We build robot welding cells for makers of trailer chassis and building frames. Their frames are too wide for a robot on the floor, so we need a gantry welding robot: a six-axis arc-welding arm carried over the work and moved in three directions.

1. Volume: about 30 machines a year, each built to order.
2. Torch travel: at least 6.4 m along the bay, 7.5 m across it and 1.4 m vertically. It covers these in under 40 s, 20 s and 8 s.
3. The arm carries 10 kg at its tool flange and reaches 1.25 m from its first axis to its wrist.
4. The torch returns to a taught point within ±1 mm.
5. Tool flange to ISO 9409-1-63-4-M6. Welding at 350 A, from wire drums 520 mm across that weigh 250 kg.
6. Supply: 400 V three-phase.
7. Everything fits a floor area of 16 by 15 m and stays below 7.5 m at every position. The floor is a plain concrete slab, not flat to better than 10 mm.
8. Frames come in by forklift, so the middle of the bay needs 2.9 m clear height with the robot parked aside.
9. Total mass on the slab: no more than 18 t.
10. Spatter and grinding dust must not reach running surfaces above the work.
11. A failed brake or drive must not drop the arm.
12. The machine keeps 500 mm from fixed parts ahead of it (ISO 13854). Raised standing places are guarded to ISO 14122-3.
13. Works cost: 220,000 euros, without the control cabinet.
14. The maker is a steel fabricator with a small machine shop. Its cutting table and press brake take 3 by 1.5 m, and its mills take nothing longer than about 1 m. Bar comes in 6 m lengths. Castings are bought raw.

**Design reasoning**

**What the bay asks for**

1. *Load cases.* I estimate the carriage with drum and welding source at 1.0 t, the ram at 0.55 t and the arm at 0.2 t. The beam therefore carries about 1.75 t (17.2 kN) anywhere along it. About 11 t travels along the bay. The lift drive holds ram, arm and payload: 0.76 t, or 7.5 kN.

**A portal that walks over the frame**

2. *Travelling portal on two floor tracks.* A robot on a floor track reaches 1.25 m of a 7.5 m width. Fixed columns with overhead runways would move less mass, but they stand along the work and put two long guideways up high for alignment. I put the long guideways on the floor, 12 m apart.

3. *Bases longer than the overhang.* The ram hangs 740 mm ahead of the beam's middle. Each base runs on four blocks, 900 mm ahead of and behind its column, so the ram's weight falls between them.

4. *One stiff ram, not a telescope.* With 7.5 m of headroom, a one-piece ram can rise past the carriage. Its top reaches 6,640 mm. A telescope would add a second set of guides and their play.

**A beam that must not twist**

5. *Closed box, 800 × 609 mm.* The offset ram twists the beam with 7.5 kN × 0.74 m = 5.5 kN m. A rolled I-beam of similar depth has a torsion constant near 7 × 10⁶ mm⁴. Even with its warping stiffness it would turn about 0.02 rad at mid-span, or 60 mm at a torch 3 m below. The box has about 3 × 10⁹ mm⁴ before the ovals in its underside, which leaves a few tenths of a millimetre.

6. *Sag.* With I = 2.1 × 10⁹ mm⁴, the moving load bends the beam by 17,200 × 12,000³ / (48 × 210,000 × 2.1 × 10⁹) = 1.4 mm, ignoring the knee braces. This sag repeats at each position, less up to 0.2 mm as the drum empties, and the camera on the ram can locate the seam.

**True guideways without a long mill**

7. *Guide faces cast in epoxy.* The beam is 13.2 m long and the mills stop at 1 m. Sending each beam out for planing would add haulage and outside machining to the works cost. Rail seats are welded on as they come. A 3.2 mm resin bed is then cast on them against an aligned master bar, and the pads for the guide blocks are cast against a surface plate.

8. *Plate in table lengths.* Beam webs and top are five lengths of 2,640 mm, butt-welded. Column shells are folded halves. The ram's walls are 3,307 mm long, so they are made in two lengths. The 6,000 × 559 mm bed plates don't fit the table, and must be bought cut and drilled, or halved with their middle levelling screws moved off the cut. All are S235.

9. *Play at the bolts.* M24 bolts in 28 mm holes take up the span error. Dowel holes are reamed once the portal stands.

**Moving 11 tonnes**

10. *Racks, not screws.* A 50 mm screw over 7.5 m whips at about 110 rpm. With a 20 mm lead, it would need 1,125 rpm to cover that in 20 s. Module 3 racks have no such limit. One pinion turn is 240 mm and its pitch radius is 38.2 mm.

| Axis | Needed | Rated drive | Speed |
|---|---|---|---|
| Along | 11 t × 0.5 m/s² = 5.5 kN, plus friction | 2 × 8 kN | 200 mm/s |
| Across | 1.75 t × 0.75 m/s² = 1.3 kN, plus friction | 5.8 kN | 480 mm/s |
| Lift | 7.5 kN held, 0.4 kN to accelerate | 11.7 kN | 240 mm/s |

The lift motor gives 9.6 N m × 50 / 0.0382 m = 12.6 kN before losses.

11. *Two synchronised motors along the bay.* A single motor would need a 12 m cross shaft. Each lies on a 1:1 bevel gearbox on top of its base and drives the planetary gearbox on the sole through a line shaft.

12. *A ram that cannot fall.* Besides the motor brake, two spring-applied clamps of 10 kN each grip the ram's rails. A scale on the ram triggers them if it sinks too fast, or moves with the drives off.

13. *Covered guides.* Flame-resistant bellows close the beam's rails and rack on both sides of the carriage. A folded guard shields the ram's rack from the front. The ram's rails lie behind it and rely on the wipers of their blocks.

**The arm**

14. *Reach.* 155 + 614 + √(200² + 640²) = 1,440 mm from the first axis to the wrist centre.

15. *Joint torques.* The link masses behind these figures are estimates.

| Joint | Needed (N m) | Rated (N m) |
|---|---|---|
| J1 | 400, for 80 kg m² at 5 rad/s² | 980 |
| J2 | 146 payload + 430 links | 784 |
| J3 | 85 payload + 140 links | 400 |
| J4 | 20 payload + 3 wrist, with J5 bent | 50 |
| J5 | 20 payload + 3 wrist | 26 |
| J6 | 10, payload 100 mm off axis | 15 |

J5 sets the limit: a full 10 kg must have its centre within 100 mm of the flange.

16. *Cycloidal reducers at J1 to J3, strain wave at J4 and J5, hypoid at J6.* The first three take shock and carry the links on their own bearings. J1, J4 and J6 are hollow, so cables pass through the joints.

17. *Castings.* Base and turret are iron, because they do not load J2. The lower arm, elbow, forearm and wrist are aluminium A356, because they do. Thirty a year suits sand moulds, with investment casting for the small wrist. Belt covers and the connector box are printed in PA12, which needs no tool.

**Cables, gas and wire**

18. Supply enters at a floor connector. Chains carry the lines across each linear axis, with the welding lines in their own lane. A square tube ties the 2.8 m tall cable tray to the left column. Motor leads run inside the arm's links and loop outside at J2 and J3. Welding leads run outside in sleeves, because they wear first. Wire goes from the drum over a mast to a feeder on the elbow.

**Bought**

- Rails, blocks, racks, gearboxes, servos, reducers and bearings
- Bellows, cable chains, buffers and rail clamps
- Welding source, feeder, torch, camera and safety controller

**Order of assembly**

1. Level, grout and anchor the beds; bed the rails; fit the racks.
2. Run the blocks on, lower the bases and add their drives.
3. Bolt on columns and beam; align, ream and dowel; shim the knee braces; add the cable tray and weld its tie to the left column.
4. Hang the carriage, fit the bellows and the carriage's drive, lower the ram in and add the lift drive.
5. Build the arm from its base outward, locate it on two dowels, screw it up under the ram and plug it in through a hand hole.
6. Add boxes, welding gear, chains and railings; then test the stops and set the zeros.

For service, a mobile platform with its own railing is wheeled up behind the beam, and the main switch is locked off. A pump on the carriage greases the guides there.

**Check against the brief**

- Volume: not shown yet. Only the six castings need patterns, but the shop's hours for 30 machines a year have to be worked out.
- Travel: met between the overtravel switches, with 7,050, 8,440 and 1,640 mm.
- Times: met at rated speed, about 32, 16 and 6 s for the lengths asked.
- Payload: met by the torque estimate, within the J5 limit above. Reach: met, 1,440 mm.
- Repeatability of ±1 mm: to be tested.
- Flange: met. Tools centre on its 80 mm rim or in a 40 mm recess. The 50 mm bore alone is too wide for that, so a ring is pressed into it. Drum: met, the deck's cleats fit 520 mm and the load cases include its 250 kg. Supply: met, the welding source and the drives' amplifiers are fed from 400 V three-phase. Welding at 350 A: torch and source are rated for it; leads and rotary coupling are to be tested.
- Floor area: the machine takes about 13.7 × 13.4 m of the 16 × 15 m; the control cabinet and the fence have still to be placed in the rest. Height: met, 6,640 mm.
- Slab: met, but only just. The levelling screws reach 24.6 mm below the beds, so a 10 mm error leaves about 15 to 25 mm of grout. The anchors go 170 mm into the concrete, so the buyer must still tell us its thickness.
- Clear height: met, 3,310 mm under the beam.
- Mass: estimated at 15.3 t; to be weighed.
- Spatter and dust: missed on the ram, whose rails are open and whose rack is shielded only from the front. Both need bellows like the beam's; their folded length has to be worked out and may mean a longer ram. The beam's bellows are to be tested. Missed too on the beam's open top, where the deck's two rollers run: their path needs a cover.
- Falling arm: the ram's two clamps hold 20 kN against 7.5 kN. The stopping distance, estimated at 70 mm, is to be tested. Missed at J2 to J6, which have only their motor brakes, so a failed one can let what hangs beyond it swing down. Each needs a second brake, at J5 and J6 beyond the belt, with a sensor there that closes it if the belt breaks; the added weight must go into the joint torques.
- 500 mm gap: met to the end railings, with 669 mm at the tighter end in normal travel and 589 mm at first buffer contact. The track stops stand so far in that a hard run, which presses the 80 mm buffer flat, still leaves 509 mm; with the stops 80 mm further out it would leave 429 mm. Missed near the floor, where the track stops pass under the base hoods with about 10 mm to spare and could trap a foot. A pressure-sensitive bumper on each hood's nose must stop the portal first. Its depth has to be set by a stopping test, and the track stops must then move in by as much; the travel along the bay has 650 mm to spare.
- ISO 14122-3: met, as the machine has no raised standing place. A ladder and landing would lead to the beam's top, which can't have a railing because the carriage sweeps it. Drum changes and other work up there are done from the mobile platform, with all axes stopped.
- Cost: not costed; parts and labour must be priced against the 220,000 euros before release. Cast guide faces, plate work and catalogue drives serve it.

Two more points stay open: a new wire drum must be craned to a deck 4 m up, so the buyer must be asked whether a crane reaches it, and the 670 mm track railings only mark the track, so the cell still needs a fence with interlocked gates before it runs.

The model that follows is still without the ram's bellows, the cover for the rollers' path, the second brakes at J2 to J6 and the bumpers. Don't release it for building until they are in.

design.py (build123d, millimetres) builds the pieces and their assembly, and ends with product, the parts list, where each made piece names the folder of its shop programs. Its other words: bodies: what moves as one, the first standing still; joins: how the copies of a body hold; joints: a tree, each at 0 in the pose drawn; stops: copies that meet at the end of a range; couples: gears, screws, belts and cables; cables: drawn only; order: each copy with the way it comes from, and how far; show: about six seconds of the product at work; stands: false if it is held, hung or bolted down; mounted: what a wall, door or bench holds; slings: cloth or cord fast to two bodies; yearly: how many are made in a year; spec: the ratings, loads, sizes and flows of such a product; drives: what moves each axis; tools: tool points with their payload. Part 1 of 6:

FILE: design.py
"""Gantry welding robot: a travelling portal (X), a carriage (Y), a ram (Z) and an inverted six-axis arm."""

from collections import defaultdict, namedtuple
from contextlib import contextmanager
from functools import cache
from math import acos, atan2, copysign, cos, degrees, hypot, pi, radians, sin, tan

from build123d import *


X, Y, Z = Vector(1, 0, 0), Vector(0, 1, 0), Vector(0, 0, 1)
BOTH = (-1, 1)
CENTRE = [(0, 0)]


def polar(radius, angle, centre=(0, 0)):
    return (centre[0] + radius * cos(radians(angle)), centre[1] + radius * sin(radians(angle)))


def ring(diameter, count, start=0, centre=(0, 0)):
    """A bolt circle."""
    return [polar(diameter / 2, start + 360 * k / count, centre) for k in range(count)]


def row(pitch, count, middle=0):
    return [middle + pitch * (k - (count - 1) / 2) for k in range(count)]


def grid(x_pitch, y_pitch, x_count=2, y_count=2, centre=(0, 0)):
    return [(x, y) for x in row(x_pitch, x_count, centre[0]) for y in row(y_pitch, y_count, centre[1])]


def around(centres, points):
    """A pattern repeated about each of several centres."""
    return [(cx + x, cy + y) for cx, cy in centres for x, y in points]


def at(x=0, y=0, z=0, up=Z, along=None):
    """A place: the piece's z axis lies along up, and its x axis along along."""
    return Plane((x, y, z), x_dir=along if along is not None else Y if abs(up.X) > 0.9 else X, z_dir=up).location


# ---- Stock: inch plate and sheet, named by the nearest millimetre
T2, T3, T5, T6, T8, T10, T13, T16, T19, T22, T25, T29, T32 = 1.52, 2.66, 4.76, 6.35, 7.94, 9.53, 12.7, 15.88, 19.05, 22.225, 25.4, 28.575, 31.75
CLEAR = {3: 3.4, 4: 4.5, 5: 5.5, 6: 6.6, 8: 9, 10: 11, 12: 13.5, 16: 17.5, 20: 22, 24: 28}  # ISO 273
HEAD = {3: 5.5, 4: 7, 5: 8.5, 6: 10, 8: 13, 10: 16, 12: 18, 16: 24}  # ISO 4762
DOWEL, DOWEL_LENGTH = 16, 40  # ISO 2338
WASHER = (25, 44, 4)  # ISO 7089, for M24

# ---- Profile guides to ISO 12090
Guide = namedtuple("Guide", "width height screw sink length holes seat seat_t total block_w block_l pitch")
GUIDE_45 = Guide(45, 38, 12, 17, 3000, row(105, 29), 76.2, T19, 70, 86, 139, 60)
GUIDE_35 = Guide(34, 29, 8, 12, 2400, row(80, 30), 50.8, T13, 55, 70, 112, 50)
GUIDE_END = GUIDE_45._replace(length=570, holes=row(105, 6), seat_t=T22)  # carries only the way cover
BEDDING, BEDDING_LIP = 3.175, 5  # cast epoxy under every rail and block
STACK_45, STACK_35 = (guide.seat_t + guide.total + 2 * BEDDING for guide in (GUIDE_45, GUIDE_35))

# ---- Racks of module 3 with 10 mm pitch; their 19.53 degree helix is drawn straight
RACK_PITCH, RACK_MODULE, RACK_LENGTH, RACK_WIDTH, RACK_BACK, RACK_HOLES = 10, 3, 2000, 29, 26, 14
RACK_SCREWS, RACK_SEAT = row(125, 16), 38.1
PINION_TEETH, PINION_WIDTH, PINION_BACKLASH = 24, 30, 0.1
PINION_REACH = 100  # from the gearbox's flange to the pinion's far face
PINION_LIFT = STACK_45 + T32 - T25 - PINION_REACH
PINION_R = PINION_TEETH * RACK_PITCH / (2 * pi)
SPLINE_D, SPLINE_MODULE, SPLINE_TEETH, SPLINE_TOOTH = 35, 1.25, 26, 2.61  # DIN 5480

# ---- Servo motors and gearboxes; flanges and shafts to JEM 1401
Servo = namedtuple("Servo", "frame length flange pilot circle screw count shaft reach key")
SERVO_180 = Servo(180, 330, 18, 114.3, 200, 12, 4, 35, 65, 10)
SERVO_130 = Servo(130, 225, 12, 110, 145, 8, 4, 22, 32, 6)
SERVO_100 = Servo(100, 205, 10, 95, 115, 6, 4, 22, 32, 6)
SERVO_60 = Servo(60, 135, 7, 50, 70, 5, 4, 14, 30, 5)
SERVO_40 = Servo(40, 128, 6, 30, 46, 4, 2, 8, 25, 0)
GEARBOX_D, GEARBOX_LENGTH, GEARBOX_PILOT, GEARBOX_FLANGE, GEARBOX_FLANGE_T = 142, 130, 130, 190, 15
GEARBOX_SCREWS = ring(168, 8, 22.5)
ANGLE_BOX_AXIS, ANGLE_BOX_NOSE, ANGLE_BOX_FOOT, ANGLE_BOX_FLANGE, ANGLE_BOX_PILOT = 170, 250, 18, 250, 196
ANGLE_BOX_SCREWS = ring(226, 4, 45)

# ---- Tracks and railings; the travels run from buffer to buffer, and the switches trip OVERTRAVEL before each
SPAN = 12000
TRACK_MID, BED_LENGTH, BED_WIDTH, X_GAUGE = -600, 6000, 558.8, 360
GROUT, ANCHORS, LEVELLING_SCREWS = 20, grid(600, 500, 10), grid(1200, 500, 5)
BED_TOP = GROUT + T25
X_RACKS = row(RACK_LENGTH, 4, 300)
X_TRAVEL, Y_TRAVEL, Z_TRAVEL = (-4910, 2300), (-5840, 2760), (-600, 1200)
X_STOP_OFF, X_STOP_HEIGHT, X_BUFFER_Z = -60, 195, 200
STOP_W, STOP_T, STOP_HEIGHT, STOP_HOLE = 101.6, 50.8, 64, 38
BUFFER, SMALL_BUFFER = (80, 80), (50, 40)  # diameter and length
DOG_LENGTH, DOG_HEIGHT, X_SWITCH_X, Y_SWITCH_Y, OVERTRAVEL = 150, 88.9, 100, -300, 80
SWITCH_W, SWITCH_HEAD, SWITCH_FACE, SWITCH_GAP = 40, 37, 59, 4
X_SWITCH_Z = BED_TOP + DOG_HEIGHT + SWITCH_GAP + SWITCH_FACE
DOG_SHIFT = OVERTRAVEL - DOG_LENGTH / 2
RAILING_HALF, RAILING_Z, KNEE_RAIL_Z = 800, 645, 335
RAILING_LENGTH, RAILING_MID = 13200, -1050  # the hoods stop over 500 short of both ends, to ISO 13854
POSTS = [RAILING_MID - RAILING_LENGTH / 2, *row(1320, 10, -1120), RAILING_MID + RAILING_LENGTH / 2]
POST_D, HAND_RAIL_D, KNEE_RAIL_D, POST_HOLE, KICK_H = 53.975, 50.8, 22.225, 22.5, 76.2
KNEE_RAIL_WALL, POST_SADDLE, POST_FOOT, POST_ANCHORS = 3, 51, 150, [(50, 0), (105, 0)]
RAIL_JOINTS, RAIL_NAMES = [POSTS[k] for k in (0, 5, 8, 11)], ("Front", "Middle", "Rear")
HAND_RAIL_JOINTS = [RAIL_JOINTS[0] - 60, *RAIL_JOINTS[1:3], RAIL_JOINTS[3] + 60]

# ---- Travelling bases
BASE_FRONT, BASE_REAR, BASE_WIDTH, BASE_WALL, BASE_TOP = -1200, 1770, 700, 335, 540
BASE_LENGTH, BASE_MID = BASE_REAR - BASE_FRONT, (BASE_REAR + BASE_FRONT) / 2
X_SEAT_Z, X_RACK_Z = BED_TOP + GUIDE_45.seat_t + BEDDING, BED_TOP + T19
BASE_Z = BED_TOP + STACK_45
BASE_WEB, BASE_WEB_Z = BASE_TOP - BASE_Z - 2 * T25, (BASE_TOP + BASE_Z) / 2
BASE_OVALS = [(-450, 20), (905, 20)]
BULKHEADS = (-770, -320, 330, 780, 1500)
X_BLOCKS, BLOCK_ACCESS = grid(X_GAUGE, 1800), 110  # beyond the column's foot, where a key reaches their screws
X_DRIVE_Y = 1640
LINE_SHAFT_Z, LINE_SHAFT_TOP = BASE_Z + T25 + GEARBOX_LENGTH, BASE_TOP - 14
HOOD_LENGTH, HOOD_FLAT, HOOD_TOP, HOOD_NOSE, HOOD_LIP, HOOD_BOTTOM = 880, 200, 535, 390, 250, 125
HOOD_SCREWS = [(-20, 200), (-20, 460)]

# ---- Columns and knee braces
COLUMN_W, COLUMN_D, COLUMN_BEND, COLUMN_TOP = 480, 660, 16, 3260
COLUMN_Z = BASE_TOP + T32
COLUMN_SLOTS, COLUMN_OVALS, COLUMN_HOLE_Y = (805, 1370, 1940), (2385, 2885), 165
COLUMN_SLOT, COLUMN_OVAL = (190, 400), (185, 115)
FLARE_TOP, FLARE_REACH = 1025, 410
FLARE_H = FLARE_TOP - COLUMN_Z
FOOT_BOLTS, FOOT_DOWELS = grid(580, 360, 2, 5), [(290, 540), (-290, -540)]
CAP_W, CAP_D, CAP_CORNER = 760, 1000, 50
CAP_BOLTS, CAP_UNDER_BOLTS, CAP_DOWELS = grid(190, 900, 4), grid(630, 200), grid(0, 900, 1)
GUSSET_W, GUSSET_H, GUSSET_X, GUSSET_Y = 130, 220, 195, 200
BRACE_Z, BRACE_SLOPE, BRACE_W, BRACE_H = 2645, 25, 305, 160
BRACE_FOOT, BRACE_FOOT_BOLTS = (550, 280), grid(450, 190)
BRACE_HEAD, BRACE_HEAD_BOLTS = (500, 460), grid(380, 390)

# ---- Beam
BEAM_LENGTH, BEAM_WIDTH, BEAM_WEB_Y, BEAM_TOP, BEAM_LENGTHS = 13200, 800, 360, 3920, 5
BEAM_Z = COLUMN_TOP + 2 * T25
BEAM_WEB, BEAM_MID = BEAM_TOP - BEAM_Z - 2 * T13, (BEAM_TOP + BEAM_Z) / 2
BEAM_HOLE_PITCH, BEAM_OVAL = 965, (350, 260)
BEAM_END_LENGTH = (BEAM_LENGTH - 9 * BEAM_HOLE_PITCH) / 2
DIAPHRAGMS = sorted([*row(BEAM_HOLE_PITCH, 10), *row(460, 2, -SPAN / 2), *row(460, 2, SPAN / 2)])
BRACE_X = SPAN / 2 - COLUMN_W / 2 - T25 - T3 - T16
BRACE_RISE = BEAM_Z - T25 - T3 - T16 - BRACE_Z
BRACE_RUN = BRACE_RISE / tan(radians(BRACE_SLOPE))
Y_RAILS, Y_RACKS, Y_STOP_Z = (3460, 3820), row(RACK_LENGTH, 5, -600), 3560
Y_SEAT_Y = -BEAM_WEB_Y - GUIDE_45.seat_t - BEDDING
END_RAIL_X = 2 * GUIDE_45.length + GUIDE_END.length / 2
BELLOWS_Y, BELLOWS_Z, BELLOWS_H, BELLOWS_DEPTH, PLEAT_DEPTH, PLEAT_PITCH = -520, 3640, 500, 155, 22, 52
BELLOWS_FLANGE, BELLOWS_FLANGE_SCREWS = 6, grid(0, 380, 1, 2, (18, 0))
BELLOWS_COLLAR, BELLOWS_COLLAR_SCREWS = 10, grid(0, 380, 1, 2, (70, 0))
BELLOWS_FRAME_EVERY, BELLOWS_FRAME_PLAY = 8, 0.5  # pleats from one guide frame to the next
LEFT_SEAMS, RIGHT_SEAMS = (3020, 4840, 5880), (2720,)  # from the carriage

# ---- Carriage and what rides on it
RAM_X = 1540
CARRIAGE_LEFT, CARRIAGE_RIGHT, CARRIAGE_BOTTOM, DECK_Z, WING_LEFT = 715, 2020, 3330, 3950, 330
CARRIAGE_BACK = -BEAM_WEB_Y - STACK_45
CARRIAGE_FRONT = CARRIAGE_BACK - T32
CARRIAGE_MID = ((CARRIAGE_LEFT + CARRIAGE_RIGHT) / 2, (CARRIAGE_BOTTOM + DECK_Z) / 2)
LEFT_BELLOWS, RIGHT_BELLOWS = BEAM_LENGTH / 2 + WING_LEFT, BEAM_LENGTH / 2 - CARRIAGE_RIGHT - T13
DECK_TOP = DECK_Z + T16
DECK_LEFT, DECK_RIGHT, DECK_FRONT, DECK_REAR = 270, 2520, -505, 400
Y_BLOCKS = [(x, z) for x in (795, 1930) for z in Y_RAILS]
Z_GAUGE = 320
Z_BLOCKS = grid(Z_GAUGE, 440, centre=(RAM_X, CARRIAGE_MID[1]))
Z_CATCHES = grid(Z_GAUGE, 0, 2, 1, (RAM_X, CARRIAGE_MID[1]))
Y_DRIVE_X, DRIVE_Z, Y_STRIKER_X = 930, 3700, 1150
DRUM_AT, DRUM_D, DRUM_H, CONE_H = (715, -200), 520, 560, 230
MAST_AT, MAST_SOCKET, MAST_STRAIGHT, MAST_LEAN, MAST_BEND, MAST_TOP = (455, -450), 640, 250, 8, 150, 760
MAST_SCREWS = grid(70, 70)
MAST_SOCKET_WALL, MAST_COLLAR_D, MAST_COLLAR_BORE = 5.6, 63.5, 38.5  # the mast's raw tube slides into both bores
BOX_W, BOX_H, BOX_D, BOX_BACK, BOX_Z = 600, 215, 165, 285, 4130
BOX_FLANGE, BOX_BOSS, LID_MARGIN, LID_T = 23, 9, 12, 8
BOX_POST, BOX_POST_PITCH, BOX_POST_TOP = 31.75, 220, 4370
BOX_SCREWS, LID_SCREWS = grid(BOX_POST_PITCH, 150), grid(536, 150)
CARRIAGE_BOXES, BEAM_BOX, BEAM_BOX_DROP = (-680, 170), 5830, 50
OUTRIGGER_W, OUTRIGGER_H, OUTRIGGER_FROM, OUTRIGGER_TO = 152.4, 50.8, -980, 700
WELDER_AT, WELDER_SIZE, WELDER_SCREWS = (1980, -90), (600, 380, 350), grid(640, 300)
LUBRICATOR_AT, LUBRICATOR_SCREWS = (2450, -330), grid(0, 130, 1)
SWITCH_SCREWS = grid(0, 24, 1)
ROLLER_D, ROLLER_W, ROLLER_COLLAR, ROLLER_OUT, ROLLER_Y = 52, 24, 24, 40, 342.5  # KRE52, over the beam's rear web
DISTRIBUTOR_AT, DISTRIBUTOR_SCREWS = (1085, 3570), grid(0, 130, 1)
SCALE_X, SCALE_MID, SCALE, SCALE_GAP = 1418, 3230, (1900, 10, 1.4), 1.5
SCALE_HEAD_Z, SCALE_HEAD_SCREWS = 3535, grid(0, 54, 1)
LAMP_POST_AT, LAMP_POST, LAMP_POST_H = (5880, -60), 76.2, 900
MAST_COLLAR, DRUM_HANDLES = 50, (-35, 145)
CONTROLLER, CONTROLLER_SCREWS = (80, 90, 100), grid(94, 0, 2, 1)
FUSE_X, FUSE_SCREWS = 235, grid(62, 0, 2, 1)
TERMINAL_X, TERMINAL_Y, TERMINAL_H, TERMINAL_SCREWS = 125, 35, 45, grid(120, 0, 2, 1)
BOX_GEAR = [("Terminal strip", -TERMINAL_X, TERMINAL_SCREWS), ("Terminal strip", TERMINAL_X, TERMINAL_SCREWS), ("Fuse block", FUSE_X, FUSE_SCREWS), ("Safety controller", 0, CONTROLLER_SCREWS)]
BOX_GEAR_SCREWS = [point for _, x, holes in BOX_GEAR for point in around([(x, TERMINAL_Y)], holes)]
BOX_STUD, DECK_STUD, BEAM_STUD, BED_STUD, RAM_STUD = (-235, 45), (790, 310), (5990, 350), (-250, 1080), (RAM_X - 110, -810)  # earth studs
BOX_GLANDS, GLAND_HOLE, GLAND_T = grid(230, 0, 3, 1, (0, -60)), 64, 8
GLAND_NAMES = [("Blind gland", "Signal gland", "Signal trunk gland"), ("Earth gland", "Power gland", "Power trunk gland"), ("Carriage gland", "Column gland", "Supply gland")]

# ---- Ram
RAM_W, RAM_FRONT, RAM_BEND, RAM_FOOT, RAM_LOWER, RAM_UPPER = 420, -900, 12, 2095, 2392, 915
RAM_BACK = CARRIAGE_FRONT - STACK_35
Z_SEAT_Y = RAM_BACK + GUIDE_35.seat_t + BEDDING
RAM_FOOT_SIZE, RAM_FOOT_T = (470, 360), 30
RAM_DRAINS = grid(392, 80, 2, 3)  # the foot is also screwed down by these while its seat is milled
RAM_Z = RAM_FOOT + RAM_FOOT_T
RAM_DEPTH = RAM_BACK - RAM_FRONT
RAM_OVAL, RAM_OVALS = (220, 150), [2530 + 305 * k for k in range(10)]
ARM_Y = -740
Z_RAIL_MID, Z_RACK_MID, Z_RACK_Y = 3340, 3400, -602
Z_RACK_X = RAM_X + RAM_W / 2 + T25
Z_DRIVE_X, Z_DRIVE_Y = Z_RACK_X + PINION_LIFT + PINION_REACH, Z_RACK_Y - PINION_R
Z_LUGS = [CARRIAGE_MID[1] + way * (STOP_T + SMALL_BUFFER[1]) - end for way, end in zip((1, -1), Z_TRAVEL)]
LUG_T, LUG_SCREWS, LUG_PAD = 50.8, grid(60, 0, 2, 1), (380, 152.4)
GUARD_LEG, GUARD_Y, GUARD_FROM, GUARD_LENGTH, GUARD_SCREWS = 63.5, -750, 2380, 2040, row(480, 5)
GUARD_SCREW_Y = 42
DUCT_X, DUCT_W, DUCT_DEPTH, DUCT_FOOT, DUCT_Z, DUCT_LENGTH = 1420, 195, 350, 55, 3625, 1760
DUCT_SCREW_X, DUCT_SCREWS = -35, row(520, 4, DUCT_LENGTH / 2)
END_BOX_W, END_BOX_H, END_BOX_DEPTH, END_BOX_FACE, END_BOX_SOLE, END_BOX_Z = 255, 230, 380, 90, 130, 3385
END_BOX_SCREWS = grid(290, 170, centre=(0, END_BOX_H / 2))
CHAIN_ARM_X, CHAIN_ARM_W, CHAIN_ARM_H, CHAIN_ARM_FRONT, CHAIN_ARM_REAR = 1905, 177.8, 101.6, -1280, -330
CHAIN_ARM_SCREWS = grid(110, 70, centre=(CHAIN_ARM_X, -390))
CAMERA_ARM_Y, CAMERA_ARM_Z, CAMERA_ARM, CAMERA_TUBE = -740, 2170, 480, 50.8
CAMERA_ARM_SCREWS, CAMERA_SCREWS = grid(100, 50), grid(100, 110)
CAMERA_X, CAMERA_SIZE = 2160, (260, 200, 165)
DRESS_HOLE, DRESS_HOLE_D, LEAD_HOLE = (-625, 2190), 64, 22
TRUNK_PLUG, TRUNK_PLUG_Z, TRUNK_PLUG_SCREWS = (100, 70, 56), 2680, grid(116, 0, 2, 1, (0, 35))  # between two hand holes

# ---- Cable chains: bend radius, width, and the lengths of the fixed and the moving run
CHAIN_H, CHAIN_PITCH, CHAIN_TONGUE, CHAIN_SCREWS = 64, 80, 70, grid(0, 150, 1)
Chain = namedtuple("Chain", "radius width fixed moving")
X_CHAIN, X_CHAIN_X, X_LOOP_Y = Chain(200, 180, 1720, 2620), -6520, -1320
Y_CHAIN, Y_CHAIN_Y, Y_LOOP_X, TROUGH_Z = Chain(150, 180, 3800, 2250), 580, 4560, 3840
Z_CHAIN_Y, Z_LOOP_X, Z_LOOP_Z = -1115, 1700, 5200
Z_CHAIN = Chain(160, 180, Z_LOOP_Z - CHAIN_TONGUE - DECK_TOP - CHAIN_ARM_H, Z_LOOP_Z - CHAIN_TONGUE - END_BOX_Z - END_BOX_H)
TROUGH_LENGTH, TROUGH_W, TROUGH_H, X_TROUGH_MID = 2750, 220, 70, -2200
TROUGH_STRAPS = row(1200, 5, -2100)  # beside every second anchor
GLIDE_LENGTH, GLIDE_W, GLIDE_H, FEED_WINDOW, FEED_WINDOW_X, CHAIN_RISER_Y = 2450, 196, 140, (140, 330), 495, 370
Y_TROUGHS = row(GLIDE_LENGTH, 4, 1250)
GLIDE_BAR_FROM, GLIDE_BAR_TO = Y_TROUGHS[0] - GLIDE_LENGTH / 2, Y_LOOP_X - Y_CHAIN.fixed - CHAIN_TONGUE
X_LANE, Y_LANE = 50, 35  # the welding lines keep to a lane of their own
EYE, EYE_LENGTH, LEDGE_RUN_Z, UPPER_RUN_Z = (127, 76.2), 25, 3390, 3720

# ---- Cable tray and stop boxes
STILE = 50.8  # the square tube of the brackets
STOP_BOX, STOP_BOX_SCREWS = (70, 70, 55), grid(0, 90, 1)
TRAY_X, TRAY_Y, TRAY_W, TRAY_D, TRAY_RUNGS = -5870, 1420, 140, 127, row(260, 9, 1810)
TRAY_SCREWS, TRAY_TIE_Z = grid(0, TRAY_D + 40, 1), 2900
STATION_AT, STATION_SIZE, STATION_SCREWS = (50, 1230), (240, 260, 100), grid(160, 290)

# ---- Arm, in its own frame: z away from the mounting face, x forward, the motors on the +y side
SHOULDER_OUT, SHOULDER_UP, LOWER_ARM, ELBOW_OFFSET, FOREARM, FLANGE_OUT = 155, 320, 614, 200, 640, 100
J1_POSE, J2_POSE, J3_POSE, J5_POSE = -30, -59, 59, 90
ARM_BOLTS, ARM_DOWELS, ARM_DOWEL = grid(290, 290), [(110, -150), (-110, 150)], 12
ARM_FOOT, ARM_FOOT_T, ARM_DRUM, ARM_DRUM_H, ARM_PAD_Y = 350, 20, 340, 120, 178
LINK_Y = -129  # the face on which both reducers meet the lower arm
Cycloid = namedtuple("Cycloid", "flange flange_t body carrier length bore case_screws case_m out_screws out_m o_ring ratio")
J1_GEAR = Cycloid(280, 22, 232, 180, 75, 54, ring(258, 12, 15), 10, ring(140, 8), 12, 238, 140)
J2_GEAR = Cycloid(190, 20, 158, 134, 74, 36, ring(174, 12), 8, ring(104, 8, 22.5), 10, 154, 141)
J3_GEAR = Cycloid(159, 18, 132, 108, 66, 36, ring(146, 12), 6, ring(82, 8), 8, 130, 126)
J1_SEAT, J1_MOTOR_Z, J1_MOTOR_OFF, J1_MOTOR_ANGLE, CENTRE_GEAR, INPUT_GEAR = 130, 180, 100, 150, 167, 32
J1_MOTOR = polar(J1_MOTOR_OFF, J1_MOTOR_ANGLE)
CENTRE_BEARING_Z, GUARD_TUBE_Z = 156, 176
MOTOR_CORD, MOTOR_GLAND = 1.5, 1.15  # O ring under a motor's flange, and the depth of its step
J1_FACE, ARM_DECK = J1_SEAT - J1_GEAR.length, 36
J2_SEAT, J2_MOTOR_Y, J3_SEAT, J3_MOTOR_Y = LINK_Y + J2_GEAR.length, -25, LINK_Y + J3_GEAR.length, -35
TURRET_D, TURRET_Z = 390, 125
Hub = namedtuple("Hub", "x d pocket gear")
HUBS = Hub(0, 180, 132, J2_GEAR), Hub(LOWER_ARM, 152, 106, J3_GEAR)
HUB_H, HUB_FLOOR, HUB_PARTING, CAST_WALL = 62, 18, 32, 7
# Sections of the lower arm: x, middle, width, lowest and highest z
SHANK = [(40, 0, 140, 4, 56), (129, -8, 128, 2, 64), (218, -17, 112, 1, 84), (307, -20, 102, 1, 90), (396, -16, 96, 1, 82), (485, -8, 98, 2, 64), (574, 0, 104, 4, 56)]
HARNESS_CLIPS, CLIP_Z, CLIP_RING = [(240, -18), (380, -17)], 92, (84, -16)
HARNESS_PORTS, HARNESS_PORT = [(140, -9), (490, -8)], 38
ELBOW_BARREL, ELBOW_SHROUD, GEAR_CASE_X, J4_NOSE_X = 174, 20, -34, 71
J4_MODULE, J4_TEETH, J4_GEAR_X, J4_GEAR_W = 1.5, (34, 68), -20, 12
J4_OFF = J4_MODULE * sum(J4_TEETH) / 2
J4_SEAT, J4_FACE, J4_CASE, J4_FLANGE, J4_SHAFT, J4_BORE = 16, 76, 110, 142, 52, 36
J4_CASE_SCREWS, J4_OUT_SCREWS, J4_WHEEL_SCREWS = ring(94, 8, 22.5), ring(130, 8, 22.5), ring(44, 4)
GEAR_COVER_SCREWS = [*(polar(68, a) for a in (75, 145, 215, 285)), (J4_OFF - 8, 42.5), (J4_OFF - 8, -42.5)]
GEAR_COVER_DOWELS, J4_PORTS = [polar(68, a) for a in (110, 250)], grid(0, 56, 1, 2, (-44, 0))
FEEDER_SCREWS = grid(50, 90)
# Sections of the forearm's neck: x, width, height, fullness
NECK = [(92, 148, 148, 2), (152, 120, 118, 2.1), (212, 116, 108, 2.4), (272, 146, 116, 2.8), (332, 186, 132, 3.4), (392, 194, 140, 4)]
FOREARM_ROOT, FORK_X, FORK_R, CHEEK_R, FORK_HALF, FORK_GAP, FORK_THROAT = 158, 395, 74, 54, 104, 90, 480
WRIST_MOTOR_Z, MOTOR_PLATE_SCREWS = 35, grid(74, 0, 2, 1)
BELT_CENTRES, PULLEY_D, PULLEY_Y, BELT_W = hypot(FOREARM - FORK_X, WRIST_MOTOR_Z), 37, 110, 9  # HTD 5M, 24 teeth
COVER_H, COVER_WALL, COVER_BOSS, COVER_SCREWS = 30, 2.5, 14, [(329, 0), (460, 61), (460, -61), (570, 52), (570, -52)]
J5_FLANGE, J5_BODY, J5_OUT, J5_SEAT, J5_FACE = 93, 72, 56, 97, 68
J5_CASE_SCREWS, J5_OUT_SCREWS, J5_ARM = ring(83, 6), ring(38, 4, 45), 56
TRUNNION_FLANGE, TRUNNION_BODY, TRUNNION_SCREWS = 72, 48, ring(60, 4, 45)
J6_MODULE, J6_TEETH, J6_GEAR_Y, J6_GEAR_W, J6_CASE_Y = 1, (32, 64), 67, 8, 78
HYPOID_ANGLE, HYPOID_SEAT, J6_FLOOR, J6_RECESS, RETAINER_SCREWS = 25, 52, 63, 3, grid(0, 31, 1)
CROWN_PINS, CROWN_PIN_Z, GEAR_ROOM = (0, 120, 240), 55, 87
CROWN_BORE, CROWN_BACK, CROWN_SHIM, SPINDLE_THREAD, SPINDLE_TAIL, TAIL_SEAL = 58, 51, 0.5, (57, 1, 41, 49.5), 55, 63
SHAFT_FLAT, TRUNNION_BEARINGS = 3.5, (84, 97)
HYPOID = polar(J6_MODULE * sum(J6_TEETH) / 2, HYPOID_ANGLE)
WRIST_COVER_SCREWS = [polar(36, 87), polar(36, -37), polar(40.5, 75, HYPOID), polar(40.5, -25, HYPOID)]
WRIST_COVER_DOWELS, J6_PORT = [polar(40.5, a, HYPOID) for a in (125, -75)], polar(24, HYPOID_ANGLE, HYPOID)
WRIST_RING, WRIST_REAR, WRIST_FACE = 124, 30, 68
NOSE_D, NOSE_SPIGOT, NOSE_FROM, NOSE_TO, NOSE_SCREWS = 112, 90, 60, 86, ring(101, 6)
TOOL_FLANGE, TOOL_BORE, TOOL_SCREWS, TOOL_PIN = 80, 50, ring(63, 4, 45), ring(63, 1)  # ISO 9409-1-63-4-M6, centred on its rim or in its recess
TOOL_RECESS = (40, 8)  # diameter and depth, in a ring pressed into the bore
TORCH_MOUNT, TORCH_LENGTH = 50, 495
CONNECTOR_BOX, CONNECTOR_BOX_Z, CONNECTOR_BOX_SCREWS = (136, 100, 56), 56, grid(120, 84)
PLUG_Z, PLUG_SCREWS, TRUNK_PORT, LEAD_PORT = 22, grid(50, 0, 2, 1, (0, -6)), 39, 13
BATTERY_BOARD, BATTERY_BOARD_SCREWS = (100, 56), grid(92, 48)
BATTERY_PLUG, CELLS, CELL_PEGS = (43, 1.25), grid(0, 19, 1, 2, (13, 0)), [(-2.75, -6), (-49.25, 6)]


# ======== Features that many pieces share ========

FROM_BASE = (Align.CENTER, Align.CENTER, Align.MIN)

# What the mill cuts from one side of a piece; levels lie along the side's outward normal
Side = namedtuple("Side", "name place cuts")
Flat = namedtuple("Flat", "name w h floor at shouldered", defaults=[(0, 0), False])
Seat = namedtuple("Seat", "name d floor at", defaults=[(0, 0)])
Drilled = namedtuple("Drilled", "points d top depth")
Tapped = namedtuple("Tapped", "points d top depth")
Reamed = namedtuple("Reamed", "points d top depth")
REAM_LEAD = 0.6  # the drill goes so much deeper than the reamer

# What the drill jig adds, each at a place on the surface with z outward: M6 grease ports, and the dimples that meet at a joint's zero
Port = namedtuple("Port", "place depth")
PORT, PORT_THREAD, MARK, MARK_DEPTH = 6, 10, 3.5, 1.5


def rounds(*patterns):
    """Round holes in the sketch: each pattern is (points, diameter)."""
    for points, d in patterns:
        with Locations(*points):
            Circle(d / 2, mode=Mode.SUBTRACT)


def outline(points, mode=Mode.ADD):
    """A polygon in the sketch."""
    turn = sum(a[0] * b[1] - b[0] * a[1] for a, b in zip(points, [*points[1:], points[0]]))
    Polygon(*(points if turn > 0 else points[::-1]), align=None, mode=mode)


def boss(d, low, high, points=CENTRE, side=Location(), mode=Mode.ADD):
    """Cylinders between two levels."""
    with Locations(*[side * Pos(x, y, low) for x, y in points]):
        Cylinder(d / 2, high - low, align=FROM_BASE, mode=mode)


def bore(d, low, high, points=CENTRE, side=Location()):
    boss(d, low, high, points, side, Mode.SUBTRACT)


def block(w, h, low, high, points=CENTRE, side=Location(), mode=Mode.ADD):
    """Boxes between two levels."""
    with Locations(*[side * Pos(x, y, low) for x, y in points]):
        Box(w, h, high - low, align=FROM_BASE, mode=mode)


def pocket(w, h, low, high, points=CENTRE, side=Location()):
    block(w, h, low, high, points, side, Mode.SUBTRACT)


PITCH = {3: 0.5, 4: 0.7, 5: 0.8, 6: 1, 8: 1.25, 10: 1.5, 12: 1.75, 16: 2, 20: 2.5, 24: 3}  # ISO 261


def tap_drill(d):
    return round(d - PITCH[d] + 0.01, 1)


def machine(sides):
    """Faces, seats and holes. A blind thread's drill goes three pitches deeper."""
    for side in sides:
        for cut in side.cuts:
            if isinstance(cut, Flat):
                pocket(cut.w, cut.h, cut.floor, cut.floor + 400, [cut.at], side.place)
            elif isinstance(cut, Seat):
                bore(cut.d, cut.floor, cut.floor + 400, [cut.at], side.place)
            else:
                bore(cut.d, cut.top - cut.depth, cut.top, cut.points, side.place)
                if isinstance(cut, Tapped):
                    bore(tap_drill(cut.d), cut.top - cut.depth - 3 * PITCH[cut.d], cut.top, cut.points, side.place)
                elif isinstance(cut, Reamed):
                    bore(cut.d - 0.2, cut.top - cut.depth - REAM_LEAD, cut.top, cut.points, side.place)


def jig_drill(ports, marks):
    for place, depth in ports:
        bore(tap_drill(PORT), -depth, 2, side=place)
        bore(PORT, -PORT_THREAD, 2, side=place)
    for place in marks:
        add(place * turned([(0, -MARK_DEPTH - 0.3 * MARK), (MARK, -MARK_DEPTH), (MARK, 2), (0, 2)]), mode=Mode.SUBTRACT)


@cache
def oval(w, h):
    """An oval of four arcs, w long and h wide."""
    a, b = w / 2, h / 2
    end = 0.8 * b
    flank = (a * a + b * b - 2 * a * end) / (2 * (b - end))
    x, y = polar(end, degrees(atan2(flank - b, a - end)), (a - end, 0))
    with BuildSketch() as sketch:
        with BuildLine():
            for s in BOTH:
                ThreePointArc((s * x, -s * y), (s * a, 0), (s * x, s * y))
                ThreePointArc((s * x, s * y), (0, s * b), (-s * x, s * y))
        make_face()
    return sketch.sketch


def ovals(points, size, turn=0):
    """Oval holes in the sketch."""
    with Locations(*[Pos(x, y) * Rot(0, 0, turn) for x, y in points]):
        add(oval(*size), mode=Mode.SUBTRACT)


def pear(first, first_r, second, second_r):
    """Two circles and the tangents that join them."""
    heading = degrees(atan2(second[1] - first[1], second[0] - first[0]))
    spread = degrees(acos((first_r - second_r) / hypot(second[0] - first[0], second[1] - first[1])))
    with BuildSketch() as sketch:
        with BuildLine():
            ThreePointArc(*(polar(first_r, heading + a, first) for a in (spread, 180, -spread)))
            ThreePointArc(*(polar(second_r, heading + a, second) for a in (-spread, 0, spread)))
            for a in (spread, -spread):
                Line(polar(first_r, heading + a, first), polar(second_r, heading + a, second))
        make_face()
    return sketch.sketch


def cushion(width, below, above, fullness):
    """A cast link's section, widest on the parting line; fullness 2 is an ellipse, 5 nearly square."""
    swell = lambda v: copysign(abs(round(v, 9)) ** (2 / fullness), v)
    with BuildSketch() as sketch:
        with BuildLine():
            Spline(*[(width / 2 * swell(x), (above if y > 0 else below) * swell(y)) for x, y in ring(2, 16, 270)], periodic=True)
        make_face()
    return sketch.sketch


def fold(points, t, radius):
    """The section of a bent sheet: the metal lies to the left of the line through points, and bends on radius."""
    corners = [Vector(*p) for p in points]
    lefts = [Z.cross(b - a).normalized() for a, b in zip(corners, corners[1:])]
    pairs = list(zip([lefts[0], *lefts], [*lefts, lefts[-1]]))
    far = [p + (a + b) * (t / (1 + a.dot(b))) for p, (a, b) in zip(corners, pairs)]
    with BuildSketch() as sketch:
        outline([(p.X, p.Y) for p in corners + far[::-1]])
        for near_corner, far_corner, (a, b) in list(zip(corners, far, pairs))[1:-1]:
            outside, inside = (near_corner, far_corner) if a.cross(b).Z > 0 else (far_corner, near_corner)
            fillet(sketch.vertices().sort_by_distance(inside)[0], radius)
            fillet(sketch.vertices().sort_by_distance(outside)[0], radius + t)
    return sketch.sketch


def gear(module, teeth, backlash, depth_module=None):
    """Involute teeth of 20 degrees, the first one on +x."""
    m = depth_module or module
    pitch = module * teeth / 2
    base, root, tip = pitch * cos(radians(20)), pitch - 1.25 * m, pitch + m
    involute = lambda r: tan(acos(base / r)) - acos(base / r)
    half = lambda r: degrees((pi * module / 2 - backlash) / (2 * pitch) + involute(pitch) - involute(max(r, base)))
    radii = (root, (root + tip) / 2, tip)
    with BuildSketch() as sketch:
        edges = []
        for k in range(teeth):
            middle = 360 * k / teeth
            edges += [Edge.make_three_point_arc(*(polar(r, middle + s * half(r)) for r in radii)) for s in BOTH]
            edges.append(Edge.make_line(polar(tip, middle - half(tip)), polar(tip, middle + half(tip))))
            edges.append(Edge.make_line(polar(root, middle + half(root)), polar(root, middle + 360 / teeth - half(root))))
        make_face(edges)
    return sketch.sketch


def spline(low, high, mode=Mode.ADD):
    """DIN 5480: the teeth of a shaft's end or, taken away, the bore of the hub that sits on their flanks without play."""
    # The short involute flanks are drawn straight
    pitch, clearance = SPLINE_MODULE * SPLINE_TEETH / 2, 0.1 * SPLINE_MODULE
    root, tip = (pitch - clearance, SPLINE_D / 2 - clearance) if mode == Mode.ADD else (pitch, SPLINE_D / 2 + clearance)
    tooth = [Vector(r, s * (SPLINE_TOOTH / 2 - (r - pitch) * tan(radians(30)))) for s in BOTH for r in (tip, root)[::s]]
    with BuildSketch(Plane.XY.offset(low)) as sketch:
        outline([tuple(corner.rotate(Axis.Z, 360 * k / SPLINE_TEETH))[:2] for k in range(SPLINE_TEETH) for corner in tooth])
    extrude(sketch.sketch, amount=high - low, mode=mode)


def plate(w, h, t, *holes, corner=0, centre=(0, 0)):
    """A rectangle of plate or flat bar that lies on z = 0."""
    with BuildPart() as piece:
        with BuildSketch() as sketch:
            with Locations(centre):
                Rectangle(w, h)
            if corner:
                chamfer(sketch.vertices(), corner)
            rounds(*holes)
        extrude(amount=t)
    return piece.part


def shaped_plate(points, t, *holes):
    with BuildPart() as piece:
        with BuildSketch():
            outline(points)
            rounds(*holes)
        extrude(amount=t)
    return piece.part


def folded_strip(points, t, length):
    with BuildPart() as piece:
        extrude(fold(points, t, 3), amount=length)
    return piece.part


def tube(d, wall, length):
    with BuildPart() as piece:
        boss(d, 0, length)
        bore(d - 2 * wall, 0, length)
    return piece.part


def mitred_tube(d, wall, length, mitres):
    """The length lies on the axis; a mitre shortens the +x side."""
    with BuildPart() as piece:
        add(Pos(0, 0, -d) * tube(d, wall, length + 2 * d))
        split(bisect_by=Plane(Rot(0, -mitres[0], 0)))
        split(bisect_by=Plane(Pos(0, 0, length) * Rot(0, mitres[1], 0)), keep=Keep.BOTTOM)
    return piece.part


def box_tube(w, h, wall, length):
    with BuildPart() as piece:
        with BuildSketch():
            RectangleRounded(w, h, 2 * wall)
            RectangleRounded(w - 2 * wall, h - 2 * wall, wall, mode=Mode.SUBTRACT)
        extrude(amount=length)
    return piece.part


def bent_tube(path, d, wall):
    with BuildPart() as piece:
        with BuildSketch(Plane(path @ 0, z_dir=path % 0)):
            Circle(d / 2)
            Circle(d / 2 - wall, mode=Mode.SUBTRACT)
        sweep(path=path)
    return piece.part


def turned(profile):
    """A body of revolution about z, from (diameter, z) round its half section."""
    with BuildPart() as piece:
        with BuildSketch(Plane.XZ):
            outline([(d / 2, z) for d, z in profile])
        revolve(axis=Axis.Z)
    return piece.part


def block_screws(guide, centres=CENTRE):
    return around(centres, grid(guide.pitch, guide.pitch))


def motor_screws(servo, centre=(0, 0), turn=0):
    return ring(servo.circle, servo.count, 45 + turn, centre)


# ======== Tracks and railings ========

def make_bed_plate():
    """It is levelled on its screws, grouted, and then drawn down by the anchors."""
    return plate(BED_LENGTH, BED_WIDTH, T25, (ANCHORS, CLEAR[20]), (LEVELLING_SCREWS, 16))


def make_grout():
    return plate(BED_LENGTH, BED_WIDTH, GROUT, (ANCHORS, CLEAR[20]), (LEVELLING_SCREWS, CLEAR[16]))


def make_rail_seat(guide, rails):
    screws = [(middle + x, 0) for middle in row(guide.length, rails) for x in guide.holes]
    return plate(rails * guide.length, guide.seat, guide.seat_t, (screws, guide.screw))


def make_rail_bedding(guide):
    """Cast on the welded seat against a master bar that is aligned by laser; its lips are the rail's shoulders."""
    # No machine of the shop planes weldments this large, so their guide faces are cast true in epoxy
    with BuildPart() as bedding:
        add(plate(guide.length, guide.seat, BEDDING + BEDDING_LIP, ([(x, 0) for x in guide.holes], CLEAR[guide.screw])))
        pocket(guide.length, guide.width, BEDDING, BEDDING + BEDDING_LIP)
    return bedding.part


def make_block_bedding(guide):
    """The pads of one axis are cast on the weldment together, against a surface plate."""
    return plate(guide.block_l - 40, guide.block_w, BEDDING, (block_screws(guide), CLEAR[guide.screw]))


def make_rack_seat(t):
    return plate(RACK_LENGTH, RACK_SEAT, t, ([(x, 0) for x in RACK_SCREWS], 8))


def make_track_stop():
    return plate(X_STOP_HEIGHT, STOP_W, STOP_T, ([(X_BUFFER_Z - BED_TOP, 0)], 12), centre=(X_STOP_HEIGHT / 2, 0))


def make_stop_block():
    return plate(STOP_HEIGHT, STOP_W, STOP_T, ([(STOP_HOLE, 0)], 10), centre=(STOP_HEIGHT / 2, 0))


def make_striker():
    return plate(STOP_HEIGHT + 22, STOP_W, STOP_T, centre=(STOP_HEIGHT / 2 + 11, 0))


def make_switch_dog():
    return plate(DOG_LENGTH, DOG_HEIGHT, T29, centre=(0, DOG_HEIGHT / 2))


def make_beam_dog():
    """So high that the beam's top lies over three ranges from the switch."""
    return plate(DOG_LENGTH, STOP_T, T22)


def make_trough_strap():
    return plate(-X_CHAIN_X - (SPAN + BED_WIDTH + TROUGH_W) / 2, STILE, T6)


def make_post_foot():
    return plate(POST_FOOT, KICK_H, T13, (POST_ANCHORS, CLEAR[10]), centre=((POST_FOOT - POST_D) / 2, 0))


def make_railing_post():
    with BuildPart() as post:
        add(Pos(0, 0, T13) * tube(POST_D, 3, RAILING_Z - 10 - T13))
        bore(POST_SADDLE, -POST_D, POST_D, [(0, RAILING_Z)], at(up=-Y))
        bore(POST_HOLE, -POST_D, POST_D, [(0, KNEE_RAIL_Z)], at(up=-Y))
    return post.part


HAND_RAIL_MITRES = (45, 0), (0, 0), (0, 45)


def make_hand_rail(k):
    """The rails are butted over a post, and mitred at the corners."""
    return mitred_tube(HAND_RAIL_D, 2.5, HAND_RAIL_JOINTS[k + 1] - HAND_RAIL_JOINTS[k], HAND_RAIL_MITRES[k])


def make_knee_rail(k):
    return tube(KNEE_RAIL_D, KNEE_RAIL_WALL, RAIL_JOINTS[k + 1] - RAIL_JOINTS[k] + (POST_D / 2 if k != 1 else 0))


def make_end_hand_rail():
    return mitred_tube(HAND_RAIL_D, 2.5, 2 * RAILING_HALF, (45, 45))


def make_end_knee_rail():
    return tube(KNEE_RAIL_D, KNEE_RAIL_WALL, 2 * RAILING_HALF - POST_D)


def make_kick_strip():
    return plate(RAILING_LENGTH / 3, KICK_H, T6, centre=(0, KICK_H / 2))


# ======== Travelling bases ========

def make_base_sole():
    drive = [(0, X_DRIVE_Y)]
    return plate(BASE_WIDTH, BASE_LENGTH, T25, (block_screws(GUIDE_45, X_BLOCKS), CLEAR[12]), (drive, GEARBOX_PILOT + 3),  # room to set the pinion's mesh
                 (around(drive, GEARBOX_SCREWS), 10), centre=(0, BASE_MID))


def make_base_top():
    drive = [(0, X_DRIVE_Y)]
    tray = around([(TRAY_X + SPAN / 2, TRAY_Y)], TRAY_SCREWS)
    return plate(BASE_WIDTH, BASE_LENGTH, T25, (FOOT_BOLTS, 24), (FOOT_DOWELS, DOWEL), (X_BLOCKS, BLOCK_ACCESS), (drive, ANGLE_BOX_PILOT),
                 (around(drive, ANGLE_BOX_SCREWS) + tray, 12), centre=(0, BASE_MID))


def make_base_side():
    hood = [(end + way * u, z - BASE_WEB_Z) for end, way in ((BASE_FRONT, -1), (BASE_REAR, 1)) for u, z in HOOD_SCREWS]
    with BuildPart() as side:
        with BuildSketch():
            with Locations((BASE_MID, 0)):
                Rectangle(BASE_LENGTH, BASE_WEB)
            ovals(BASE_OVALS, (220, 110))
            rounds((hood, 8))
        extrude(amount=T13)
    return side.part


def make_bulkhead():
    return plate(2 * (BASE_WALL - T13), BASE_WEB, T13, ([(0, 60)], 120), ([(x + X_SWITCH_X, X_SWITCH_Z - BASE_WEB_Z) for _, x in SWITCH_SCREWS], 5), corner=15)


def make_hood_top():
    return folded_strip([(HOOD_LENGTH, HOOD_LIP), (HOOD_LENGTH, HOOD_NOSE), (HOOD_FLAT, HOOD_TOP), (2, HOOD_TOP)], T3, 2 * BASE_WALL)


def make_hood_side():
    tab_top, tab_bottom = BASE_TOP - T25 - 12, BASE_Z + T25 + 12
    return shaped_plate([(2, HOOD_BOTTOM), (HOOD_LENGTH, HOOD_BOTTOM), (HOOD_LENGTH, HOOD_NOSE), (HOOD_FLAT, HOOD_TOP), (2, HOOD_TOP),
                         (2, tab_top), (-40, tab_top), (-40, tab_bottom), (2, tab_bottom)], T3, (HOOD_SCREWS, CLEAR[8]))


# ======== Columns and knee braces ========

def make_column_shell(inner_side, station=False):
    """Half a column: its front or rear wall, and half of each side. The side toward the work has the hand holes."""
    w, d = COLUMN_W / 2, COLUMN_D / 2
    with BuildPart() as shell:
        extrude(fold([(-w, 0), (-w, -d), (w, -d), (w, 0)], T10, COLUMN_BEND), amount=COLUMN_TOP - COLUMN_Z)
        with BuildSketch(Plane.YZ):
            with Locations(*[(-COLUMN_HOLE_Y, z - COLUMN_Z) for z in COLUMN_SLOTS]):
                RectangleRounded(*COLUMN_SLOT, 75)
            with Locations(*[(-COLUMN_HOLE_Y, z - COLUMN_Z) for z in COLUMN_OVALS]):
                add(oval(*COLUMN_OVAL))
        extrude(amount=inner_side * COLUMN_W, mode=Mode.SUBTRACT)
        if station:
            middle = [(STATION_AT[0], STATION_AT[1] - COLUMN_Z)]
            bore(8, d - T10, d, around(middle, STATION_SCREWS), at(up=-Y))
            bore(LEAD_HOLE, d - T10, d, middle, at(up=-Y))
    return shell.part


def make_column_foot():
    """The bolts' play at foot and cap takes up the error of the span; the dowel holes are reamed in line once the portal stands."""
    return plate(BASE_WIDTH - 20, 1540, T32, (FOOT_BOLTS, CLEAR[24]), (FOOT_DOWELS, DOWEL), (CENTRE, 300), corner=20)


def make_flare_side():
    return shaped_plate([(0, 0), (FLARE_REACH, 0), (0, FLARE_H)], T13)


def make_flare_face():
    return plate(hypot(FLARE_REACH, FLARE_H), COLUMN_W - 2 * (COLUMN_BEND + T10), T10)


def make_column_cap():
    return plate(CAP_W, CAP_D, T25, (CAP_BOLTS, 24), (CAP_UNDER_BOLTS, CLEAR[24]), (CAP_DOWELS, DOWEL), (CENTRE, 300), corner=CAP_CORNER)


def make_cap_gusset():
    return shaped_plate([(0, 0), (GUSSET_W, 0), (GUSSET_W, -20), (15, -GUSSET_H), (0, -GUSSET_H)], T16)


def make_brace_foot_pad():
    return plate(*BRACE_FOOT, T25, (BRACE_FOOT_BOLTS, 20), corner=10)


def make_brace_foot():
    return plate(*BRACE_FOOT, T16, (BRACE_FOOT_BOLTS, CLEAR[20]), (CENTRE, 40), corner=10)


def make_brace_head_pad():
    return plate(*BRACE_HEAD, T25, (BRACE_HEAD_BOLTS, 20), corner=10)


def make_brace_head():
    return plate(*BRACE_HEAD, T16, (BRACE_HEAD_BOLTS, CLEAR[20]), (CENTRE, 40), corner=10)


def make_brace_shim(size, bolts):
    """Its gauge is chosen at erection, to fill the gap that is found."""
    return plate(*size, T3, (bolts, CLEAR[20]), corner=10)


def brace_line(offset):
    """Where a line along the brace, so far above its middle, meets the foot and the head."""
    lift = offset / cos(radians(BRACE_SLOPE))
    return (0, lift), ((BRACE_RISE - lift) / tan(radians(BRACE_SLOPE)), BRACE_RISE)


def make_brace_side():
    return shaped_plate([*brace_line(-BRACE_H / 2), *brace_line(BRACE_H / 2)[::-1]], T8)


def make_brace_wall(offset):
    """The upper or lower wall, whose top face lies so far above the brace's middle."""
    length = brace_line(offset)[1][0] / cos(radians(BRACE_SLOPE))
    return plate(length, BRACE_W - 2 * T8, T8, centre=(length / 2, 0))


# ======== Beam: butt-welded from lengths that fit the laser's table ========

def make_beam_sole(length, holes):
    with BuildPart() as sole:
        with BuildSketch():
            Rectangle(length, BEAM_WIDTH, align=(Align.MIN, Align.CENTER))
            ovals([((k + 0.5) * BEAM_HOLE_PITCH, 0) for k in range(holes)], BEAM_OVAL, 90)
        extrude(amount=T13)
    return sole.part


def make_beam_web():
    return plate(BEAM_LENGTH / BEAM_LENGTHS, BEAM_WEB, T10)


def make_beam_top():
    return plate(BEAM_LENGTH / BEAM_LENGTHS, BEAM_WIDTH, T13)


def make_diaphragm():
    return plate(2 * (BEAM_WEB_Y - T10), BEAM_WEB, T8, (CENTRE, 400), corner=25)


def make_beam_end():
    """Its tongue carries the collar of the bellows."""
    half, middle, rear = (BEAM_TOP - BEAM_Z) / 2, BELLOWS_Z - BEAM_MID, BEAM_WIDTH / 2
    tongue = [(y, middle - s * (BELLOWS_H / 2 - 30)) for s in BOTH for y in (BELLOWS_Y + 30, -BEAM_WEB_Y)[::s]]
    return shaped_plate([(-BEAM_WEB_Y, -half), (rear, -half), (rear, half), (-BEAM_WEB_Y, half), *tongue], T10, (around([(BELLOWS_Y, middle)], BELLOWS_COLLAR_SCREWS), CLEAR[6]))

def make_beam_pad():
    return plate(CAP_W, CAP_D, T25, (CAP_BOLTS, CLEAR[24]), (CAP_UNDER_BOLTS, 24), (CAP_DOWELS, DOWEL), (CENTRE, 300), corner=CAP_CORNER)


def make_trough():
    w = TROUGH_W / 2
    return folded_strip([(-w, TROUGH_H), (-w, 0), (w, 0), (w, TROUGH_H)], T3, TROUGH_LENGTH)


def make_glide_trough(feed=False):
    """Its walls guide the upper run, which sinks onto the lower run and the glide bars. The cables come up through the feed window."""
    w = GLIDE_W / 2
    with BuildPart() as trough:
        extrude(fold([(-w, GLIDE_H), (-w, 0), (w, 0), (w, GLIDE_H)], T3, 3), amount=GLIDE_LENGTH / 2, both=True)
        if feed:
            with BuildSketch(Plane.XZ):
                with Locations((0, FEED_WINDOW_X - Y_TROUGHS[1])):
                    RectangleRounded(*FEED_WINDOW, 15)
            extrude(amount=-T3, mode=Mode.SUBTRACT)
    return trough.part


def make_glide_bar():
    return plate(GLIDE_BAR_TO - GLIDE_BAR_FROM, T32, T6)


def make_lamp_post():
    return box_tube(LAMP_POST, LAMP_POST, 3, LAMP_POST_H)


def make_lamp_post_cap():
    return plate(LAMP_POST, LAMP_POST, T10, (CENTRE, 12))


def make_cable_eye():
    return box_tube(*EYE, 3, EYE_LENGTH)


def make_trough_bracket():
    return box_tube(STILE, STILE, 3, Y_CHAIN_Y + TROUGH_W / 2 - BEAM_WEB_Y)


# ======== Carriage ========

def on_carriage(points):
    return [(x - CARRIAGE_MID[0], z - CARRIAGE_MID[1]) for x, z in points]


Z_SWITCH = (1280, 3600)
LIFT_BRACKET_CUTS = [Side("face", Location(), [Seat("gearbox pilot", GEARBOX_PILOT, -0.5)])]


def make_carriage_plate():
    with BuildPart() as carriage:
        with BuildSketch():
            Rectangle(CARRIAGE_RIGHT - CARRIAGE_LEFT, DECK_Z - CARRIAGE_BOTTOM)
            rounds((on_carriage(block_screws(GUIDE_45, Y_BLOCKS)), CLEAR[12]),
                   (on_carriage(block_screws(GUIDE_35, Z_BLOCKS + Z_CATCHES)), CLEAR[8]),
                   (on_carriage(around([(Y_DRIVE_X, DRIVE_Z)], GEARBOX_SCREWS)), 10),
                   (on_carriage([(Y_DRIVE_X, DRIVE_Z)]), GEARBOX_PILOT + 3),  # room to set the pinion's mesh
                   (on_carriage(around([Z_SWITCH], [(y, x) for x, y in SWITCH_SCREWS])), 5),
                   (on_carriage(around([(SCALE_X, SCALE_HEAD_Z)], SCALE_HEAD_SCREWS) + around([DISTRIBUTOR_AT], DISTRIBUTOR_SCREWS)), 5))
        extrude(amount=T32)
    return carriage.part


def make_carriage_wing():
    return plate(CARRIAGE_LEFT - WING_LEFT - 2 * T13, DECK_Z - BELLOWS_Z + BELLOWS_H / 2, T13)


def make_carriage_rib():
    front, rear, low = BELLOWS_Y - 5, CARRIAGE_BACK + 20, -BELLOWS_H / 2 - 10
    return shaped_plate([(front, low), (rear, low), (rear, DECK_Z - BELLOWS_Z), (front, DECK_Z - BELLOWS_Z)], T13, (around([(BELLOWS_Y, 0)], BELLOWS_FLANGE_SCREWS), CLEAR[6]))


def make_lift_bracket():
    root, half = CARRIAGE_FRONT - Z_DRIVE_Y, 110
    with BuildPart() as bracket:
        with BuildSketch() as sketch:
            outline([(-half, -half), (root, -half), (root, half), (-half, half)])
            fillet(sketch.vertices().group_by(Axis.X)[0], 70)
            rounds((GEARBOX_SCREWS, 10))
        extrude(amount=T32)
        machine(LIFT_BRACKET_CUTS)
    return bracket.part


Y_SWITCH_Z = BEAM_TOP + T22 + SWITCH_GAP + SWITCH_FACE


def make_deck():
    notch = [(RAM_X + s * 70, y) for s in BOTH for y in (CARRIAGE_FRONT, DECK_FRONT)[::s]]
    return shaped_plate([(DECK_LEFT, DECK_FRONT), *notch, (DECK_RIGHT, DECK_FRONT), (DECK_RIGHT, DECK_REAR), (DECK_LEFT, DECK_REAR)], T16,
                        (CHAIN_ARM_SCREWS, CLEAR[6]), (around([MAST_AT], MAST_SCREWS) + around([WELDER_AT], WELDER_SCREWS) + around([LUBRICATOR_AT], LUBRICATOR_SCREWS), 8))


def make_roller_lug():
    """It reaches under the deck's edge, and carries a rear corner on its track roller."""
    half, deck, end = 19, DECK_Z - BEAM_TOP - ROLLER_D / 2, ROLLER_OUT + 28
    return shaped_plate([(-120, -half), (end, -half), (end, half), (0, half), (0, deck), (-120, deck)], T19, ([(ROLLER_OUT, 0)], ROLLER_COLLAR))


def make_switch_tab():
    below, above = Y_SWITCH_Z - DECK_TOP, 16
    return plate(below + above, STILE, T8, (SWITCH_SCREWS, 5), centre=((below - above) / 2, 0))


def make_drum_cleat():
    return plate(30, T25, T25, centre=(15, 0))


def make_outrigger():
    return box_tube(OUTRIGGER_W, OUTRIGGER_H, T5, OUTRIGGER_TO - OUTRIGGER_FROM)


def make_box_post(foot):
    screws = [(BOX_Z - foot + z, 0) for z in row(BOX_SCREWS[1][1] * 2, 2)]
    return plate(BOX_POST_TOP - foot, BOX_POST, BOX_POST, (screws, 8), centre=((BOX_POST_TOP - foot) / 2, 0))


def make_mast_foot():
    return plate(100, 100, T8, (MAST_SCREWS, CLEAR[8]), (CENTRE, 30), corner=8)


def make_mast_socket():
    return tube(50.8, MAST_SOCKET_WALL, MAST_SOCKET)


def make_mast_collar():
    return make_ring(MAST_COLLAR_BORE, MAST_COLLAR_D, MAST_COLLAR)


def make_mast():
    corner = MAST_STRAIGHT + MAST_BEND * tan(radians(MAST_LEAN / 2))
    with BuildLine() as path:
        FilletPolyline((0, 0), (0, corner), polar(MAST_TOP, 90 - MAST_LEAN, (0, corner)), radius=MAST_BEND)
    return bent_tube(path.wire(), 38.1, 3)


def make_chain_lug():
    return plate(CHAIN_TONGUE, 180, T8, (CHAIN_SCREWS, 6))


def make_chain_riser():
    return box_tube(STILE, STILE, 3, TROUGH_Z + T3 + 2 * Y_CHAIN.radius - STILE - DECK_TOP)


def make_chain_arm():
    with BuildPart() as arm:
        add(box_tube(CHAIN_ARM_W, CHAIN_ARM_H, T6, CHAIN_ARM_REAR - CHAIN_ARM_FRONT))
        bore(6, 0, CHAIN_ARM_H, [(x - CHAIN_ARM_X, CHAIN_ARM_REAR - y) for x, y in CHAIN_ARM_SCREWS], at(up=-Y))
    return arm.part


def make_chain_arm_cap():
    with BuildPart() as cap:
        with BuildSketch():
            RectangleRounded(CHAIN_ARM_W, CHAIN_ARM_H, 2 * T6)
        extrude(amount=T3)
    return cap.part


# ======== Ram ========

def make_ram_shell(start, length):
    """Front and sides of the ram from the height start on; two lengths are butted"""
    w, depth = RAM_W / 2, RAM_DEPTH - T10
    here = lambda points: [(u, z - start) for u, z in points if start < z < start + length]
    front = [(DUCT_X + DUCT_SCREW_X - RAM_X, DUCT_Z + z) for z in DUCT_SCREWS] + around([(0, END_BOX_Z)], END_BOX_SCREWS)
    right = [(GUARD_Y - GUARD_SCREW_Y - RAM_FRONT, GUARD_FROM + GUARD_LENGTH / 2 + z) for z in GUARD_SCREWS]
    right += around([(CAMERA_ARM_Y - RAM_FRONT, CAMERA_ARM_Z)], CAMERA_ARM_SCREWS)
    with BuildPart() as shell:
        extrude(fold([(-w, depth), (-w, 0), (w, 0), (w, depth)], T8, RAM_BEND), amount=length)
        with BuildSketch(Plane.XZ):
            with Locations(*here([(0, z) for z in RAM_OVALS])):
                add(oval(*RAM_OVAL))
        extrude(amount=-T8, mode=Mode.SUBTRACT)
        bore(8, -T8, 0, here(front), at(up=-Y))
        if here(right):
            bore(8, w - T8, w, here(right), at(up=X))
            for d, (y, z) in ((LEAD_HOLE, (CAMERA_ARM_Y, CAMERA_ARM_Z)), (DRESS_HOLE_D, DRESS_HOLE)):
                bore(d, w - T8, w, here([(y - RAM_FRONT, z)]), at(up=X))
    return shell.part
